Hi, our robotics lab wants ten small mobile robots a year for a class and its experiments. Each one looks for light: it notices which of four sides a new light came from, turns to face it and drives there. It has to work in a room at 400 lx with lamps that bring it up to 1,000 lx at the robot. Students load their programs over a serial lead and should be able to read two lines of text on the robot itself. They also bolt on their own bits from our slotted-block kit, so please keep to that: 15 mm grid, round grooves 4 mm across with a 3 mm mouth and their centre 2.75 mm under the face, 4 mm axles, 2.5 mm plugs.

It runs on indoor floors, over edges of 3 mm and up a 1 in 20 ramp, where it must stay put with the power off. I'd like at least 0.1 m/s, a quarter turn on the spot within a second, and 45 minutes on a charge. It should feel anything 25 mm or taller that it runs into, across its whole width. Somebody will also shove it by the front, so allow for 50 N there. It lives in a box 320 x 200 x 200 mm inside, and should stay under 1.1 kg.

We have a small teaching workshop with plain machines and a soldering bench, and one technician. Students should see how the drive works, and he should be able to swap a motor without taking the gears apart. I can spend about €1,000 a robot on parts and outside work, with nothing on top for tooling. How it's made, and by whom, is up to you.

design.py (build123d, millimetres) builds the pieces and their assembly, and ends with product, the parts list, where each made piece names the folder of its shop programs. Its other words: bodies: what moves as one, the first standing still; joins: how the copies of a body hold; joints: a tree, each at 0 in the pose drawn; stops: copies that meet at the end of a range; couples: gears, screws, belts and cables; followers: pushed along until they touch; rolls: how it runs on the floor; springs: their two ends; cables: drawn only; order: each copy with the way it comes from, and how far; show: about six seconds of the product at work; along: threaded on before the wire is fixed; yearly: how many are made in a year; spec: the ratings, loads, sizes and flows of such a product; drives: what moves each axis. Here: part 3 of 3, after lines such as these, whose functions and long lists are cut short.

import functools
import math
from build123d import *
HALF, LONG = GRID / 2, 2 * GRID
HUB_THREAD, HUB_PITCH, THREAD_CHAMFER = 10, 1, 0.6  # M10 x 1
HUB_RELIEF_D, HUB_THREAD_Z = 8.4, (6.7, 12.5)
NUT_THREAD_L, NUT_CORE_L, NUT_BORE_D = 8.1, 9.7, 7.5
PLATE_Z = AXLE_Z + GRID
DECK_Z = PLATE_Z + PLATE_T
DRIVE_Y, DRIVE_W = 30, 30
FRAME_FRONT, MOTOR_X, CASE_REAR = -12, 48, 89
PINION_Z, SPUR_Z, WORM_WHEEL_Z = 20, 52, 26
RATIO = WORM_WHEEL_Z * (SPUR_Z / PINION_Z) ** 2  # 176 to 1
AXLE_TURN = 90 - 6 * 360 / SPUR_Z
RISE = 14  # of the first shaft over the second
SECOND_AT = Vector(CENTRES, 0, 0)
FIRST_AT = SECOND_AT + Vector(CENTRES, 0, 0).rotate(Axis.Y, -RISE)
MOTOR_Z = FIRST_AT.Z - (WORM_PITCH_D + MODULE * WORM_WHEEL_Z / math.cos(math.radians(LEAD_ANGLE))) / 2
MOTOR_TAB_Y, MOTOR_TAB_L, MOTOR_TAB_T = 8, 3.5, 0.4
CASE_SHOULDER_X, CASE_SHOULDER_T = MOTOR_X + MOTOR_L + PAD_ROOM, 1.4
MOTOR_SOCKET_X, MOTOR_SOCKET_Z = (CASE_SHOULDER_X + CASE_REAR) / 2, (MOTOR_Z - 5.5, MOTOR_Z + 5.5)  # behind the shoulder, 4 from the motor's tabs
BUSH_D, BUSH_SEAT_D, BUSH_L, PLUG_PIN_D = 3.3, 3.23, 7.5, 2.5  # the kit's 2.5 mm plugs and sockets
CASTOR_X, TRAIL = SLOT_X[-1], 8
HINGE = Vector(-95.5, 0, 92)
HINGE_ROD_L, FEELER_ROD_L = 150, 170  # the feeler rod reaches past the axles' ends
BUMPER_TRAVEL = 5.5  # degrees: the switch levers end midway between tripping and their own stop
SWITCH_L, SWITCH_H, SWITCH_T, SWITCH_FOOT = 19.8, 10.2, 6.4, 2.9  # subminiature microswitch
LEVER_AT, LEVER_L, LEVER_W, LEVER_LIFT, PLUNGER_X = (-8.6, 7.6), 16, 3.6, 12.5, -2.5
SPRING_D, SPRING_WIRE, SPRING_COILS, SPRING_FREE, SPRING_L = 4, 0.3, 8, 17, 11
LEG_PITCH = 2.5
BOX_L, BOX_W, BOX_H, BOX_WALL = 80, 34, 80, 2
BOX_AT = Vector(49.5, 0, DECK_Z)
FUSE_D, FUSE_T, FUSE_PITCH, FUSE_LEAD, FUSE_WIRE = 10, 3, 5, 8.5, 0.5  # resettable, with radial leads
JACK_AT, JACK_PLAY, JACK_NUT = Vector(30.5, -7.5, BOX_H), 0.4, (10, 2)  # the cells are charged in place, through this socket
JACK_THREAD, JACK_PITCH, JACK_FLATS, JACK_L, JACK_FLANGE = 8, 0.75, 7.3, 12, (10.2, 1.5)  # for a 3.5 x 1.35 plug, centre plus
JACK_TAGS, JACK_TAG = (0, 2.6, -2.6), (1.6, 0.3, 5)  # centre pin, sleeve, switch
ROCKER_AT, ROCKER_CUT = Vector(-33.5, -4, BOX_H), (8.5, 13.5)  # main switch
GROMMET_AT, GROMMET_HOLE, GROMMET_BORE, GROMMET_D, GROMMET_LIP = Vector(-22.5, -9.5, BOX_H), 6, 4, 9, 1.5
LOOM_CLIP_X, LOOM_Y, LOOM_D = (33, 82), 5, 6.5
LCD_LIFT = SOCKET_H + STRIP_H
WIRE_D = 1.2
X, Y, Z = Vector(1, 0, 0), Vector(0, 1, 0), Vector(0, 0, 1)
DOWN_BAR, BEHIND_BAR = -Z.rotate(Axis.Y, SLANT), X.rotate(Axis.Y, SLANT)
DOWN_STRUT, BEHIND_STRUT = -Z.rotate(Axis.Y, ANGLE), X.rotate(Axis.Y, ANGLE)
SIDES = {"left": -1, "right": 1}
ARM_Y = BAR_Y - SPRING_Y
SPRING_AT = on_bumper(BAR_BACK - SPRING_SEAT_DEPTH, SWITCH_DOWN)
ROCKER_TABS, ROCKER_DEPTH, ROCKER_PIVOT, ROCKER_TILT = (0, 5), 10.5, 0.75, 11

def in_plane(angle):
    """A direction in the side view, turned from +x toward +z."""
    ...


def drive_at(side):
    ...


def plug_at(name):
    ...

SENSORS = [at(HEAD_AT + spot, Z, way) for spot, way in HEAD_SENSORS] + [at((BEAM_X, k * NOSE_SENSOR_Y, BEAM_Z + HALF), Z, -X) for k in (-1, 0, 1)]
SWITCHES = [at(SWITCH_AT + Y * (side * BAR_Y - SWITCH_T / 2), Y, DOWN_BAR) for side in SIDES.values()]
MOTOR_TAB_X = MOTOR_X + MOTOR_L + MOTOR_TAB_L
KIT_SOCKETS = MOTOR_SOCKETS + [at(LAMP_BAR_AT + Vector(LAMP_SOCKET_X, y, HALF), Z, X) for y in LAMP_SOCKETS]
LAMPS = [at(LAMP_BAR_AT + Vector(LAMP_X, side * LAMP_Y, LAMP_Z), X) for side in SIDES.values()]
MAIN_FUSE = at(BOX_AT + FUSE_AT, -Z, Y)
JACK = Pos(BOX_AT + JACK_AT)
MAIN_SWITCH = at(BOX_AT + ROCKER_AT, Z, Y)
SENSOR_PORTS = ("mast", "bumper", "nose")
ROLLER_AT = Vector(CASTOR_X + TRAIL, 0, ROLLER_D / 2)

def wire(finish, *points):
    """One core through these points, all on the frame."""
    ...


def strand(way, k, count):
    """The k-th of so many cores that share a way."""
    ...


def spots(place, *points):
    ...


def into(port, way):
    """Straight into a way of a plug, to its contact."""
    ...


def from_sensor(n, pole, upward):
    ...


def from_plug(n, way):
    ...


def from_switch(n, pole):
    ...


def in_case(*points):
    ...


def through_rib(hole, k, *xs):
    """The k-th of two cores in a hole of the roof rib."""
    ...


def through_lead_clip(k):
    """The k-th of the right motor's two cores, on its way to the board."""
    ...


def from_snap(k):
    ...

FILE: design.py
def motor_link(side, pole):
    """From a socket's inner end, through the shoulder's window to a tab: the lower socket feeds the outboard tab."""
    tab, z = side * (1 - 2 * pole), MOTOR_SOCKET_Z[pole]
    way = [(MOTOR_SOCKET_X, side * (DRIVE_W / 2 - BUSH_L), z), (MOTOR_SOCKET_X + 0.5, side * (4.5 - 5 * pole), z), (MOTOR_SOCKET_X + 0.5, tab * 5.5, (z + MOTOR_Z) / 2),
           (CASE_SHOULDER_X + 2, tab * 7.5, MOTOR_Z), (MOTOR_TAB_X, tab * MOTOR_TAB_Y, MOTOR_Z)]
    return spots(Pos(drive_at(side)), *way)


def loom(x):
    return (x, LOOM_Y, DECK_Z + BOX_H + 1.5 + LOOM_D / 2)


LIGHT, MID, DARK, RED = "#d0d0d0 plastic", "#989898 plastic", "#383838 plastic", "#8a5050 plastic"
MAST_WAY = [(-11, -6, 164), (-3, -7, 156), (5, -2, 147), (15, 4.5, 140), loom(27), loom(39), (48, 1, 136.5), (47, -9, 136), (28, -21, 134), (9, -31, 130), (-3, -36.5, 120), (-8, -35.5, 111)]
LEFT_NOSE_WAY = [(-68, -50, 111.5), (-57, -30, 109), (-47, -15, 114), (-33, -12.5, 127), (-18, -13, 133), (2, -2, 137), (16, 4, 134.5), (27, 5, 133.8), (40, 5, 133.8), (50, 3, 134.5), (57, -6, 138), (64, -17, 142), (70, -26, 141.5)]
NOSE_WAY = [(-69, -16, 103), (-70, -38, 97), (-66, -48, 89), (-56, -48, 79), (-41, -47, 68), (-24, -46, 59), (2, -44, 55.5), (22, -43, 55), (34, -41, 62), (42, -39, 75), (48, -35, 84)]
NOSE_LEADS = {5: [(-70, -5, 110)], 6: [(-68, 57, 116), (-61, 46, 117), (-60, 30, 113), (-63, 12, 109)]}
SWITCH_LEADS = [
    [(-76, -46, 61), (-84, -52, 54), (-95, -55, 58), (-94, -55, 68), (-83, -55, 77), (-74, -53, 82), (-67, -50, 76), (-61, -49, 63)],
    [(-65, 38, 62), (-54, 20, 60), (-52, -8, 60), (-56, -30, 57), (-58, -43, 57)],
]
SWITCH_WAY = [(-51, -49, 51), (-36, -48, 47.5), (-22, -48, 47), (-14, -47.5, 52), (-12, -40, 57), (-11, -33, 60)]
TAIL_DROP = [(98, -51, 57), (98, -51, 43)]
TAIL_LOOP = [(98, -52, 28), (94, -50, 13), (83, -44, 8), (71, -36, 8), (62, -19, 10), (59, -12, 15), (59, -12, 22)]
RIGHT_MOTOR_WAY = [(85, -7, 27), (86, 6, 27), (92, 14, 27), (95, 28, 26), (96, 44, 26)]  # from the lead clip, over the castor's swing and behind the motor
HOLE = BOX_AT + GROMMET_AT
BATTERY_WAY = [HOLE - Z * 9, HOLE - Z * 3, HOLE + Z * 2.5, HOLE + Vector(-5, -2, 8.5), (6, -15, 140), (-6, -23, 138)]
FUSE_IN, FUSE_OUT = [spots(MAIN_FUSE, *[(FUSE_LEAD + out, side * FUSE_PITCH / 2, FUSE_WIRE / 2 + out / 2) for out in (0, 2)]) for side in (-1, 1)]
JACK_PLUS, JACK_MINUS = spots(JACK, *[(0, y, 1.5 - JACK_L - JACK_TAG[2]) for y in JACK_TAGS[:2]])
SNAP_LOOP = [(-28, 4.5, 69), (-26, -1, 69.5), (-19, -3, 70), (-8, -2, 72)]
ROCKER_OUT, ROCKER_IN = spots(MAIN_SWITCH, *[(x + 0.4 * side, 0, -ROCKER_DEPTH - 3) for x, side in zip(ROCKER_TABS, (-1, 1))])

CABLES = [
    *[wire((LIGHT, MID)[k % 2], *from_sensor(k // 2, k % 2, True), from_sensor(k // 2, k % 2, True)[1] + Vector(4.5, 0, 2.5), *strand(MAST_WAY, k, 8), *into("mast", k + 1)) for k in range(8)],
    *[wire((MID, DARK)[k], *from_sensor(4, k, False), *strand(LEFT_NOSE_WAY, k, 2), *into("loom", k + 1)) for k in range(2)],
    *[wire((LIGHT, MID)[k % 2], *from_sensor(5 + k // 2, k % 2, False), *strand(NOSE_LEADS[5 + k // 2] + NOSE_WAY, k, 4), into("nose", k + 1)[0] + Vector(-3, -1, 5), *into("nose", k + 1)) for k in range(4)],
    *[wire((LIGHT, MID)[k % 2], *from_switch(k // 2, k % 2), *strand(SWITCH_LEADS[k // 2] + SWITCH_WAY, k, 4), *into("bumper", k + 3)) for k in range(4)],
    *[wire((LIGHT, MID)[k], *from_plug(k, 1), *strand([(97, -50, 34), *TAIL_DROP[::-1]], k, 4), *into("motors", k + 1)) for k in range(2)],
    *[wire((LIGHT, MID)[k], *from_plug(2 + k, 1), *[Vector(p) + (X + Z) * ((k - 0.5) * (WIRE_D + 0.1)) for p in RIGHT_MOTOR_WAY[::-1]], *through_lead_clip(k),
           *strand((TAIL_DROP + TAIL_LOOP)[::-1], 2 - 2 * k, 4), *into("motors", k + 3)) for k in range(2)],
    *[wire((LIGHT, MID)[k], *from_plug(4 + k, -1), *strand([(99, -33, 128), (103, -38, 112), (109, -38, 96), (110, -44, 83), (103, -50, 78)], k, 2), *into("motors", k + 5)) for k in range(2)],
    *[wire((LIGHT, MID)[k], *from_plug(6 + k, -1), *strand([(97, 20, 134), (93, 8, 136), loom(87), loom(76), (69, 2, 137), (67, -6, 139), (71, -17, 142), (76, -26, 141.5)], k, 2), *into("loom", k + 3)) for k in range(2)],
    # The snap's loop lets the holder come half out to be unclipped; a tie behind the roof rib keeps any pull off the fuse. Every soldered end has a shrink sleeve
    wire(RED, *from_snap(0), *in_case(*SNAP_LOOP), *through_rib(0, 0, -2, 5), *in_case((11, 2.5, 74.5), (13.5, 3.5, 76)), *FUSE_IN[::-1]),
    wire(DARK, *from_snap(1), *in_case(*[(x, y, z - 1.4) for x, y, z in SNAP_LOOP]), *through_rib(0, 1, -2, 5), *in_case((18, 0, 69), (27, -1.5, 66.5)), JACK_MINUS),
    wire(RED, *FUSE_OUT, *in_case((21, 4, 74), (23.5, 0, 70), (25, -6, 66.5)), JACK_PLUS),
    wire(RED, JACK_PLUS, *in_case((26, -9.5, 66.5), (18, -10, 69)), *through_rib(1, 0, 3, -3), *in_case((-10, -6, 66.5), (-22, -2, 65.6), (-28, 4.5, 65.6)), ROCKER_IN + Y * 2.5, ROCKER_IN),
    wire(RED, ROCKER_OUT, ROCKER_OUT - Y * 2, ROCKER_OUT + Vector(6, -5.5, 0.5), *strand(BATTERY_WAY, 0, 2), *into("battery", 1)),
    wire(DARK, JACK_MINUS, *in_case((26, -4, 65.4), (20, -8, 66.5)), *through_rib(1, 1, 3, -3), *in_case((-10, -10, 66.5), (-19, -10, 66.5)), *strand(BATTERY_WAY, 1, 2), *into("battery", 2)),
    # Links from the sockets to the motors' tabs and the lamps' legs
    *[wire(DARK, *motor_link(side, pole)) for side in SIDES.values() for pole in (0, 1)],
    *[wire(DARK, *spots(KIT_SOCKETS[4 + k], (0, 0, -BUSH_L)), *spots(LAMPS[k // 2], ((k % 2 - 0.5) * LEG_PITCH, 0, -2))) for k in range(4)],
]


# ---- Product
BLACK, GREY, PALE, WHITE = "#262626 plastic", "#707070 plastic", "#d6d6d0 plastic", "#efefea plastic"
# Bridge and fuse leave the 12 V motors 9.2 V running, and 0.85 of their 1.3 A at a stall.
MOTOR_RPM, MOTOR_RATED, MOTOR_PEAK = 9500 * 9.2 / 12, 0.0022 * 9.2 / 12, 0.013 * 0.85 / 1.3
EFFICIENCY = 0.3  # through the worm and both spur stages, greased
MOTOR = "small brushed DC motor 280, 12 V, 9500 rpm"
SWITCH = "subminiature microswitch with lever, 20 x 10, 5 A, solder"
ROCKER = "rectangular rocker switch 15 x 10.5, cut-out 13.5 x 8.5, 1-pole, 3 A"
LCD = "character or graphic LCD module 1602, 16 x 2, 80 x 36, 5 V"
HOLDER = "battery holder 8 x AA, 58 x 62.5 x 31, snap studs, 9.6 V"
CHARGE = "DC barrel socket, panel 3.5 x 1.35, M8, 12 V 1 A"


def made(folder, material, finish, **more):
    return {"folder": folder, "material": material, "finish": finish, **more}


def bought(name, material, finish, grams, **more):
    return {"bought": name, "material": material, "finish": finish, "grams": grams, **more}


def thread(male, d, pitch, start, end):
    return {"male": male, "d": d, "pitch": pitch, "from": list(start), "to": list(end)}


PIECES = {
    "Base plate": made("base_plate", "PA12", GREY),
    "Mast": made("mast", "PA12", BLACK),
    "Tail post": made("tail_post", "PA12", BLACK),
    "Grey block 15": made("block_15", "PA12", GREY),
    "Skid frame": made("skid_frame", "PA12", BLACK),
    "Strut": made("strut", "PA12", BLACK),
    "Left gear frame": made("left_gear_frame", "PA12", BLACK),
    "Right gear frame": made("right_gear_frame", "PA12", BLACK),
    "Motor case": made("motor_case", "PA12", BLACK),
    "Motor pad": made("motor_pad", "foam", "#454545 plastic"),
    "Worm": made("worm", "brass C360", "brass"),
    "Worm wheel": made("worm_wheel", "acetal (POM)", WHITE),
    "Pinion": made("pinion", "brass C360", "brass"),
    "Spur wheel": made("spur_wheel", "acetal (POM)", WHITE),
    "Gear pin": made("gear_pin", "stainless steel 303", "stainless steel"),
    "Axle gear": made("axle_gear", "acetal (POM)", BLACK),
    "Wheel axle": made("wheel_axle", "stainless steel 303", "stainless steel"),
    "Wheel hub": made("wheel_hub", "acetal (POM)", GREY, threads=[thread(True, HUB_THREAD, HUB_PITCH, Z * HUB_THREAD_Z[0], Z * HUB_THREAD_Z[1])]),
    "Wheel disc": made("wheel_disc", "acetal (POM)", GREY),
    "Hub nut": made("hub_nut", "acetal (POM)", GREY, threads=[thread(False, HUB_THREAD, HUB_PITCH, Z * 0, Z * NUT_THREAD_L)]),
    "Castor block": made("castor_block", "PA12", BLACK),
    "Castor fork": made("castor_fork", "PA12", BLACK),
    "Kingpin": made("kingpin", "stainless steel 303", "stainless steel"),
    "Castor roller": made("castor_roller", "acetal (POM)", BLACK),
    "Roller pin": made("roller_pin", "stainless steel 303", "stainless steel"),
    "Nose frame": made("nose_frame", "PA12", "#505050 plastic"),
    "Hinge rod": made("hinge_rod", "stainless steel 303", "stainless steel"),
    "Bumper bar": made("bumper_bar", "PA12", GREY),
    "Feeler rod": made("feeler_rod", "stainless steel 1.4310, spring-hard", "stainless steel"),  # a push on its end would bend 303
    "Return spring": made("return_spring", "stainless steel 304", "stainless steel"),
    "Head carrier": made("head_carrier", "PA12", PALE),
    "Sensor base": made("sensor_base", "PA12", PALE),
    "Sensor hood": made("sensor_hood", "PA12", PALE),
    "Lamp bar": made("lamp_bar", "PA12", PALE),
    "Lamp cap": made("lamp_cap", "PA12", PALE),
    "Battery case": made("battery_case", "PA12", BLACK),
    "Battery lid": made("battery_lid", "PA12", BLACK),
    "Board clamp": made("board_clamp", "PA12", "#454545 plastic"),
    "Controller board": made("controller_board", "FR4", "#2f4535 plastic"),
    "Motor": bought(MOTOR, "steel", "zinc steel", 41.5),
    "Motor shaft": bought(MOTOR, "steel", "steel", 0.3),
    "Motor capacitor": bought("ceramic disc capacitor 100 nF 50 V", "ceramic, tinned copper leads", "#b98a4a plastic", 0.2),
    "Main fuse": bought("resettable fuse, holds 1.85 A, 30 V, radial leads", "polymer, tinned copper leads", "#c8a030 plastic", 0.5),
    "Tyre": {"bought": "ORING 56x3", "material": "rubber NBR", "finish": "black rubber"},
    "E-clip": {"bought": "DIN6799 3.2"},
    "Thrust washer": {"bought": "ISO7089 M4"},
    "Set screw": {"bought": "ISO4026 M3x8"},
    "Striker": {"bought": "ISO4026 M3x6"},
    "Clamp screw": {"bought": "TAPPING 2.2x13"},
    "Post screw": {"bought": "TAPPING 2.2x13"},
    "Case screw": {"bought": "TAPPING 2.9x13"},
    "Switch screw": {"bought": "TAPPING 2.2x13"},
    "Board screw": {"bought": "ISO7045 M3x6"},
    "Lid screw": {"bought": "ISO7045 M3x6"},
    "Nose screw": {"bought": "ISO7045 M3x10"},  # with thread lock
    "Display screw": {"bought": "ISO7045 M2x5"},
    "Insert": {"bought": "INSERT M3x4"},
    "Standoff": bought("hexagon standoff M2 x 11, female-female, 4 across flats, brass", "brass", "nickel", 1, threads=[thread(False, 2, 0.4, Z * end, Z * (LCD_LIFT / 2)) for end in (0, LCD_LIFT)]),
    "Bumper switch": bought(SWITCH, "pbt", "black plastic", 1.3),
    "Switch tabs": bought(SWITCH, "brass", "silver-plated", 0.28),
    "Switch lever": bought(SWITCH, "stainless steel 301", "stainless steel", 0.15),
    "Phototransistor": bought("phototransistor 5 mm, visible light, 5 V 1 mA at 1000 lx", "epoxy", "#404040 plastic", 0.3),
    "Tail lamp": bought("LED 3 mm with built-in resistor, red, 5 V 12 mA", "epoxy", "clear", 0.15),
    "Socket bush": bought("knurled socket bush with flange, for 2.5 mm plugs, 3 A", "brass", "brass", 0.25),
    "Kit plug": bought("miniature split plug 2.5 mm with clamping screw, 3 A", "brass, polyamide", "#8c8c8c plastic", 0.7),
    "Cell holder": bought(HOLDER, "polypropylene", "black plastic", 14),
    "Cell contacts": bought(HOLDER, "spring steel, nickel plated", "nickel", 3, flexible=True),
    "Cell": {"bought": "CELL AA", "grams": 24},  # NiMH, 1400 mAh
    "Battery snap": bought("snap connector for a 9 V battery, moulded, with two leads, 3 A", "polypropylene, nickel-plated brass", "black plastic", 1.8),
    "Charge socket": bought(CHARGE, "pa6, glass-filled", "black plastic", 0.79, threads=[thread(True, JACK_THREAD, JACK_PITCH, -Z * JACK_L, Z * 0)]),
    "Charge nut": bought(CHARGE, "brass, nickel-plated", "nickel", 0.62, threads=[thread(False, JACK_THREAD, JACK_PITCH, -Z * (BOX_WALL + JACK_NUT[1]), -Z * BOX_WALL)]),
    "Charge contacts": bought(CHARGE, "brass, nickel-plated", "nickel", 0.18),
    "Main switch": bought(ROCKER, "pa66", "#808080 plastic", 1.4),
    "Main switch rocker": bought(ROCKER, "pa66", "#808080 plastic", 0.5),
    "Grommet": bought("rubber grommet for a 6 mm hole, 6 x 4, 1.5 mm panel", "rubber", "black rubber", 0.23, flexible=True),
    "Cable tie": bought("cable tie 2.5 x 100, nylon, 80 N", "pa66", WHITE, 0.3, flexible=True),
    "Loom clip": bought("self-adhesive cable clip, 6.5 mm bundle", "PA6", "#8c8c8c plastic", 0.6),
    "Lead clip": bought("self-adhesive cable clip, 2.5 mm bundle", "PA6", "#8c8c8c plastic", 0.4),
    "Sensor header": bought("keyed header 2.54 mm, 8 ways, side entry, 4 A", "PA6, tinned brass", WHITE, 0.9),
    "Sensor plug": bought("keyed crimp plug 2.54 mm, 8 ways, 4 A", "PA6, tinned brass", WHITE, 1.2),
    "Battery header": bought("keyed header 2.54 mm, 2 ways, side entry, 4 A", "PA6, tinned brass", WHITE, 0.25),
    "Battery plug": bought("keyed crimp plug 2.54 mm, 2 ways, 4 A", "PA6, tinned brass", "#8c8c8c plastic", 0.3),
    "Loom header": bought("keyed header 2.54 mm, 4 ways, shrouded, side entry, 4 A", "PA6, tinned brass", DARK, 0.55),
    "Loom plug": bought("keyed crimp plug 2.54 mm, 4 ways, 4 A", "PA6, tinned brass", DARK, 0.6),
    "Motor header": bought("keyed header 2.54 mm, 6 ways, shrouded, straight, 4 A", "PA6, tinned brass", "#606060 plastic", 0.8),
    "Motor plug": bought("keyed crimp plug 2.54 mm, 6 ways, 4 A", "PA6, tinned brass", "#606060 plastic", 0.9),
    "Heat sink": bought("clip-on heat sink for TO-220, 30 K/W, with solder tags", "aluminium, tinned tags", "aluminium", 0.9),
    "Display socket": bought("pin header, female 1x16, 2.54 mm pitch, 8.5 mm high", "pbt, phosphor bronze", "black plastic", 0.7),
    "Display pins": bought("pin header 1x16, 2.54 mm pitch, straight", "pbt, tinned brass", "tin", 1),
    "Display board": bought(LCD, "glass-filled epoxy board", "#5d6b5f plastic", 8.8),
    "Display bezel": bought(LCD, "mild steel", "#303030 paint", 8),
    "Display glass": bought(LCD, "glass and acrylic light guide", "#8b9086 plastic", 15.2),
    "Display chips": bought(LCD, "epoxy", "black plastic", 0.9),
}


def at_wheel(motor_torque):
    return round(motor_torque * RATIO * EFFICIENCY, 2)


def copies(name, *numbers):
    return [f"{name}-{n}" for n in numbers]


def put(*names, way=None, travel=30, **how):
    return {"put": list(names), **({"from": list(way), "travel": travel} if way is not None else {}), **how}


def aside(name, steps, **how):
    """A group is built on the bench, then put in as one."""
    return [{"group": name, "steps": steps}, put("@" + name, **how)]


SENSOR_SEATS = ["Head carrier-1"] * 4 + ["Nose frame-1"] * 3
INSERT_HOSTS = ["Base plate-1"] * 2 + ["Battery case-1"] * 8 + ["Bumper bar-1", "Bumper bar-2"]
HEADERS = [*copies("Sensor header", 1, 2, 3), "Battery header-1", "Loom header-1", "Motor header-1"]
PLUGS = [*copies("Sensor plug", 1, 2, 3), "Battery plug-1", "Loom plug-1", "Motor plug-1"]

BODIES = {"frame": ["Base plate-1"], "castor": ["Castor fork-1", "Roller pin-1"], "roller": ["Castor roller-1"],
          "bumper": [*copies("Bumper bar", 1, 2), *copies("Insert", 11, 12), *copies("Striker", 1, 2), "Feeler rod-1", *copies("E-clip", 6, 7)], "rocker": ["Main switch rocker-1"]}
GLUED = [
    ("Strut-1", "Nose frame-1"), ("Head carrier-1", "Mast-1"), ("Grey block 15-1", "Tail post-1"), ("Lamp bar-1", "Grey block 15-1"),  # each on its two pegs
    *[(f"Sensor base-{n}", seat) for n, seat in enumerate(SENSOR_SEATS, 1)], *[(f"Sensor hood-{n}", f"Sensor base-{n}") for n in range(1, 8)],
    *[(cap, "Lamp bar-1") for cap in copies("Lamp cap", 1, 2)], *[(clip, "Battery case-1") for clip in copies("Loom clip", 1, 2)],
    ("Lead clip-1", "Motor case-1"),
    ("Main fuse-1", "Battery case-1"),  # bedded in silicone
]
SOLDERED = [*[(part, "Controller board-1") for part in [*HEADERS, "Display socket-1", "Heat sink-1"]], ("Display pins-1", "Display board-1")]
PRESSED = [
    ("Kingpin-1", "Castor block-1"), ("Roller pin-1", "Castor fork-1"),
    *[(f"Socket bush-{n}", "Lamp bar-1") for n in range(5, 9)],
    *[(f"Insert-{n}", host) for n, host in enumerate(INSERT_HOSTS, 1)],  # melted in with a hot tip
    *[(f"Kit plug-{n}", f"Socket bush-{n}") for n in range(1, 9)], *zip(PLUGS, HEADERS), ("Display pins-1", "Display socket-1"), ("Battery snap-1", "Cell contacts-1"),  # sprung contacts, pulled by hand
]
SNAPPED = [("Main switch-1", "Battery case-1")]

JOINTS = [
    {"name": "castor", "type": "hinge", "on": "frame", "moves": "castor", "at": [CASTOR_X, 0, PLATE_Z - HALF], "axis": list(Z)},
    {"name": "roller", "type": "hinge", "on": "castor", "moves": "roller", "at": list(ROLLER_AT), "axis": list(-Y)},
    {"name": "bumper", "type": "hinge", "on": "frame", "moves": "bumper", "at": list(HINGE), "axis": list(-Y), "range": [0, BUMPER_TRAVEL]},
    {"name": "main switch", "type": "hinge", "on": "frame", "moves": "rocker", "at": list(BOX_AT + ROCKER_AT + Z * ROCKER_PIVOT), "axis": list(-X), "range": [0, 2 * ROCKER_TILT],
     "holds_by": ["Main switch rocker-1", "Main switch-1"]},  # by the switch's own snap action
]
COUPLES, FOLLOWERS, SPRINGS, DRIVES, DRIVE_STEPS, WHEEL_STEPS, SWITCH_STEPS = [], [], [], [], [], [], []

for n, (hand, side) in enumerate(SIDES.items(), 1):
    frame, out, unit = f"{hand.title()} gear frame-1", Y * side, drive_at(side)
    BODIES |= {
        f"{hand} wheel": [f"{name}-{n}" for name in ("Wheel axle", "Axle gear", "Set screw", "E-clip", "Wheel hub", "Wheel disc", "Tyre", "Hub nut")] + [f"Set screw-{n + 2}"],
        f"{hand} second gear": [f"Pinion-{n + 2}", f"Spur wheel-{n}"],
        f"{hand} first gear": [f"Pinion-{n}", f"Worm wheel-{n}"],
        f"{hand} rotor": [f"Motor shaft-{n}", f"Worm-{n}"],
        f"{hand} switch": [f"Switch lever-{n}"],
    }
    PRESSED += [
        (f"Worm wheel-{n}", f"Pinion-{n}"), (f"Spur wheel-{n}", f"Pinion-{n + 2}"),
        *[(pin, frame) for pin in copies("Gear pin", n, n + 2)], *[(bush, f"Motor case-{n}") for bush in copies("Socket bush", 2 * n - 1, 2 * n)],
        (f"Tyre-{n}", f"Wheel disc-{n}"),  # stretched over the rim into its groove
    ]
    GLUED += [
        (f"Worm-{n}", f"Motor shaft-{n}"),  # retaining compound
        (f"Striker-{n}", f"Insert-{10 + n}"),  # thread lock, which a key can still turn to set the switch
    ]
    SOLDERED.append((f"Motor capacitor-{n}", f"Motor-{n}"))
    JOINTS += [
        {"name": f"{hand} {name}", "type": "hinge", "on": "frame", "moves": f"{hand} {name}", "at": list(unit + centre), "axis": list(axis)}
        for name, centre, axis in (("wheel", X * 0, -Y), ("second gear", SECOND_AT, -Y), ("first gear", FIRST_AT, -Y), ("rotor", Vector(MOTOR_X, 0, MOTOR_Z), X))
    ]
    JOINTS.append({"name": f"{hand} switch", "type": "hinge", "on": "frame", "moves": f"{hand} switch", "at": list((SWITCHES[n - 1] * Pos(*LEVER_AT, SWITCH_T / 2)).position), "axis": list(-Y), "range": [0, 10.5]})
    COUPLES += [
        {"follows": f"{hand} second gear", "drive": f"{hand} wheel", "ratio": -SPUR_Z / PINION_Z, "between": [f"Pinion-{n + 2}", f"Axle gear-{n}"]},
        {"follows": f"{hand} first gear", "drive": f"{hand} second gear", "ratio": -SPUR_Z / PINION_Z, "between": [f"Pinion-{n}", f"Spur wheel-{n}"]},
        {"follows": f"{hand} rotor", "drive": f"{hand} first gear", "ratio": -WORM_WHEEL_Z, "between": [f"Worm-{n}", f"Worm wheel-{n}"]},
    ]
    FOLLOWERS.append({"joint": f"{hand} switch", "between": [f"Switch lever-{n}", f"Striker-{n}"], "toward": -1})
    SPRINGS.append({"copy": f"Return spring-{n}", "from": ["frame", list(SPRING_AT + out * ARM_Y + BEHIND_BAR * SPRING_L)], "to": ["bumper", list(SPRING_AT + out * ARM_Y)]})
    DRIVES.append({"joint": f"{hand} wheel", "by": [f"Motor-{n}", f"Motor shaft-{n}"], "rated": at_wheel(MOTOR_RATED), "peak": at_wheel(MOTOR_PEAK), "speed": round(6 * MOTOR_RPM / RATIO)})
    DRIVE_STEPS += aside(f"{hand} drive", [
        put(frame),
        *aside(f"{hand} motor", [put(f"Motor-{n}", f"Motor shaft-{n}"), put(f"Worm-{n}", way=-X), put(f"Motor capacitor-{n}", way=X)], way=X),
        *aside(f"{hand} case", [put(f"Motor case-{n}"), put(*copies("Socket bush", 2 * n - 1, 2 * n), way=out), put(f"Motor pad-{n}", way=-X, travel=40)], way=X, travel=45),
        put(*copies("Case screw", 2 * n - 1, 2 * n), way=X, travel=50),
        *aside(f"{hand} first gear", [put(f"Pinion-{n}"), put(f"Worm wheel-{n}", way=out)], way=Z),
        put(f"Gear pin-{n}", way=out, travel=35),
        *aside(f"{hand} second gear", [put(f"Pinion-{n + 2}"), put(f"Spur wheel-{n}", way=-out)], path=[list(in_plane(RISE) * -2), list(Z * 35)]),
        put(f"Gear pin-{n + 2}", way=out, travel=35),
        put(f"Axle gear-{n}", way=-X), put(f"Wheel axle-{n}", way=out, travel=60), put(f"Set screw-{n}", way=in_plane(AXLE_TURN)), put(f"E-clip-{n}", way=-Z, travel=10),
        *([put("Lead clip-1", way=-out)] if hand == "left" else []),
    ], way=out, travel=50) + [put(f"Case screw-{4 + n}", way=Z)]
    WHEEL_STEPS += [
        put(f"Wheel hub-{n}", way=out), put(f"Set screw-{n + 2}", way=in_plane(AXLE_TURN)),
        *aside(f"{hand} disc", [put(f"Wheel disc-{n}"), put(f"Tyre-{n}", way=out, travel=10)], way=out),
        put(f"Hub nut-{n}", way=out), put(*copies("Kit plug", 2 * n - 1, 2 * n), way=out),
    ]
    SWITCH_STEPS += [
        put(f"Bumper switch-{n}", f"Switch tabs-{n}", f"Switch lever-{n}", way=out), put(*copies("Switch screw", 2 * n - 1, 2 * n), way=out),
        put(f"Return spring-{n}", way=-BEHIND_BAR, travel=15),
    ]

ORDER = [
    put("Base plate-1"), put(*copies("Insert", 1, 2), way=-Z),
    put("Mast-1", "Tail post-1", way=Z), put(*copies("Post screw", 1, 2, 3, 4), way=-Z),
    put("Skid frame-1", way=-Z), put(*copies("Case screw", 9, 10), way=Z),
    *aside("castor block", [put("Castor block-1"), put("Kingpin-1", way=Z)], way=-Z), put(*copies("Case screw", 11, 12), way=Z),
    put("Thrust washer-1", way=-Z),
    *aside("castor", [put("Castor fork-1"), put("Castor roller-1", way=-Z), put("Roller pin-1", way=Y)], way=-Z),
    put("E-clip-3", way=-X, travel=12),
    *DRIVE_STEPS, *WHEEL_STEPS,
    *aside("nose", [put("Nose frame-1"), put("Strut-1", way=DOWN_STRUT), *SWITCH_STEPS], way=Z),
    put(*copies("Nose screw", 1, 2), way=Z),
    *[step for n in (1, 2) for step in aside(f"bar {n}", [put(f"Bumper bar-{n}"), put(f"Insert-{10 + n}", way=BEHIND_BAR), put(f"Striker-{n}", way=-BEHIND_BAR)], way=-BEHIND_BAR)],
    put("Hinge rod-1", way=-Y, travel=HINGE_ROD_L), put(*copies("E-clip", 4, 5), way=-X, travel=12),
    put("Feeler rod-1", way=-Y, travel=FEELER_ROD_L), put(*copies("E-clip", 6, 7), way=-BEHIND_BAR, travel=12),
    *aside("battery case", [
        put("Battery case-1"), put(*copies("Insert", 3, 4, 5, 6), way=Y), put(*copies("Insert", 7, 8, 9, 10), way=-Y), put("Main fuse-1", way=Y, travel=40),
        put("Main switch-1", "Main switch rocker-1", way=Z), put("Charge socket-1", "Charge contacts-1", way=Z), put("Charge nut-1", way=-Z, travel=20),
        put("Grommet-1", way=Z), put(*copies("Loom clip", 1, 2), way=Z),
    ], way=Z),
    put(*copies("Case screw", 7, 8), way=-Z), put(*copies("Cable tie", 1, 2), in_place="tied"),
    *aside("controller", [
        put("Controller board-1"), *[put(part, way=-Y) for part in (*HEADERS, "Display socket-1", "Heat sink-1")],
        put(*copies("Standoff", 1, 2, 3, 4), way=-Y), put(*copies("Display screw", 1, 2, 3, 4), way=Y), put("Board clamp-1", way=-X),
    ], way=-Y),
    put(*copies("Board screw", 1, 2, 3, 4), way=-Y), put("Clamp screw-1", way=-Y),
    *aside("display", [put("Display board-1", "Display bezel-1", "Display glass-1", "Display chips-1"), put("Display pins-1", way=Y)], way=-Y),
    put(*copies("Display screw", 5, 6, 7, 8), way=-Y),
    put("Head carrier-1", way=Z),
    *[step for n, place in enumerate(SENSORS, 1) for step in aside(f"sensor {n}", [
        put(f"Sensor base-{n}"), *[put(f"{name}-{n}", way=Plane(place).x_dir) for name in ("Phototransistor", "Sensor hood")]], way=Z)],
    put("Grey block 15-1", way=Z),
    *aside("tail lamps", [
        put("Lamp bar-1"), put(*copies("Socket bush", 5, 6, 7, 8), way=Z), put(*copies("Tail lamp", 1, 2), way=X), put(*copies("Lamp cap", 1, 2), way=X), put(*copies("Kit plug", 5, 6, 7, 8), way=Z),
    ], way=X),
    *[put(plug, path=[list(Plane(plug_at(name)).z_dir * 8), list(-Y * 25)]) for plug, name in zip(PLUGS, (*SENSOR_PORTS, "battery", "loom", "motors"))],
    *aside("cells", [put("Cell holder-1", "Cell contacts-1"), put(*copies("Cell", 1, 3, 5, 7), way=Y), put(*copies("Cell", 2, 4, 6, 8), way=-Y), put("Battery snap-1", way=Z)], way=Y, travel=40),
    put("Battery lid-1", way=Y), put(*copies("Lid screw", 1, 2, 3, 4), way=Y),
]

product = {
    "name": "Neotaxis robot",
    "yearly": 10,  # a laboratory's set; at this number the kit's moulded shapes are sintered and machined
    "pieces": PIECES,
    "bodies": BODIES,
    "joins": [[*pair, kind] for kind, pairs in (("glue", GLUED), ("solder", SOLDERED), ("press", PRESSED), ("snap", SNAPPED)) for pair in pairs],
    "joints": JOINTS,
    "stops": [{"joint": "bumper", "at": angle, "between": [bar, "Nose frame-1"]} for angle in (0, BUMPER_TRAVEL) for bar in copies("Bumper bar", 1, 2)],
    "couples": COUPLES,
    "followers": FOLLOWERS,
    "springs": SPRINGS,
    "drives": DRIVES,
    "rolls": {"along": list(-X), "wheels": [["left wheel", "Tyre-1"], ["right wheel", "Tyre-2"], ["roller", "Castor roller-1"]]},
    "cables": CABLES,
    "order": ORDER,
    "show": [
        {"move": {"main switch": 2 * ROCKER_TILT}, "light": True, "seconds": 0.5},
        {"move": {"roll": 240}, "seconds": 2.3, "steady": True},
        {"move": {"roll": 248, "bumper": BUMPER_TRAVEL}, "seconds": 0.4},
        {"move": {"roll": 220, "bumper": 0, "castor": 180}, "seconds": 0.8},
        {"move": {"roll": 60}, "seconds": 1.5, "steady": True},
        {"move": {"roll": 100, "castor": 360}, "seconds": 0.8},
    ],
    "spec": {
        "grams": 850,
        "volts": 9.6, "watts": 6, "run_hours": 0.75,
        "loads": [{"joint": "bumper", "newtons": 50}],  # a hand's push; a bump at full speed gives 17 N, and the tyres slip at 6 N
    },
}
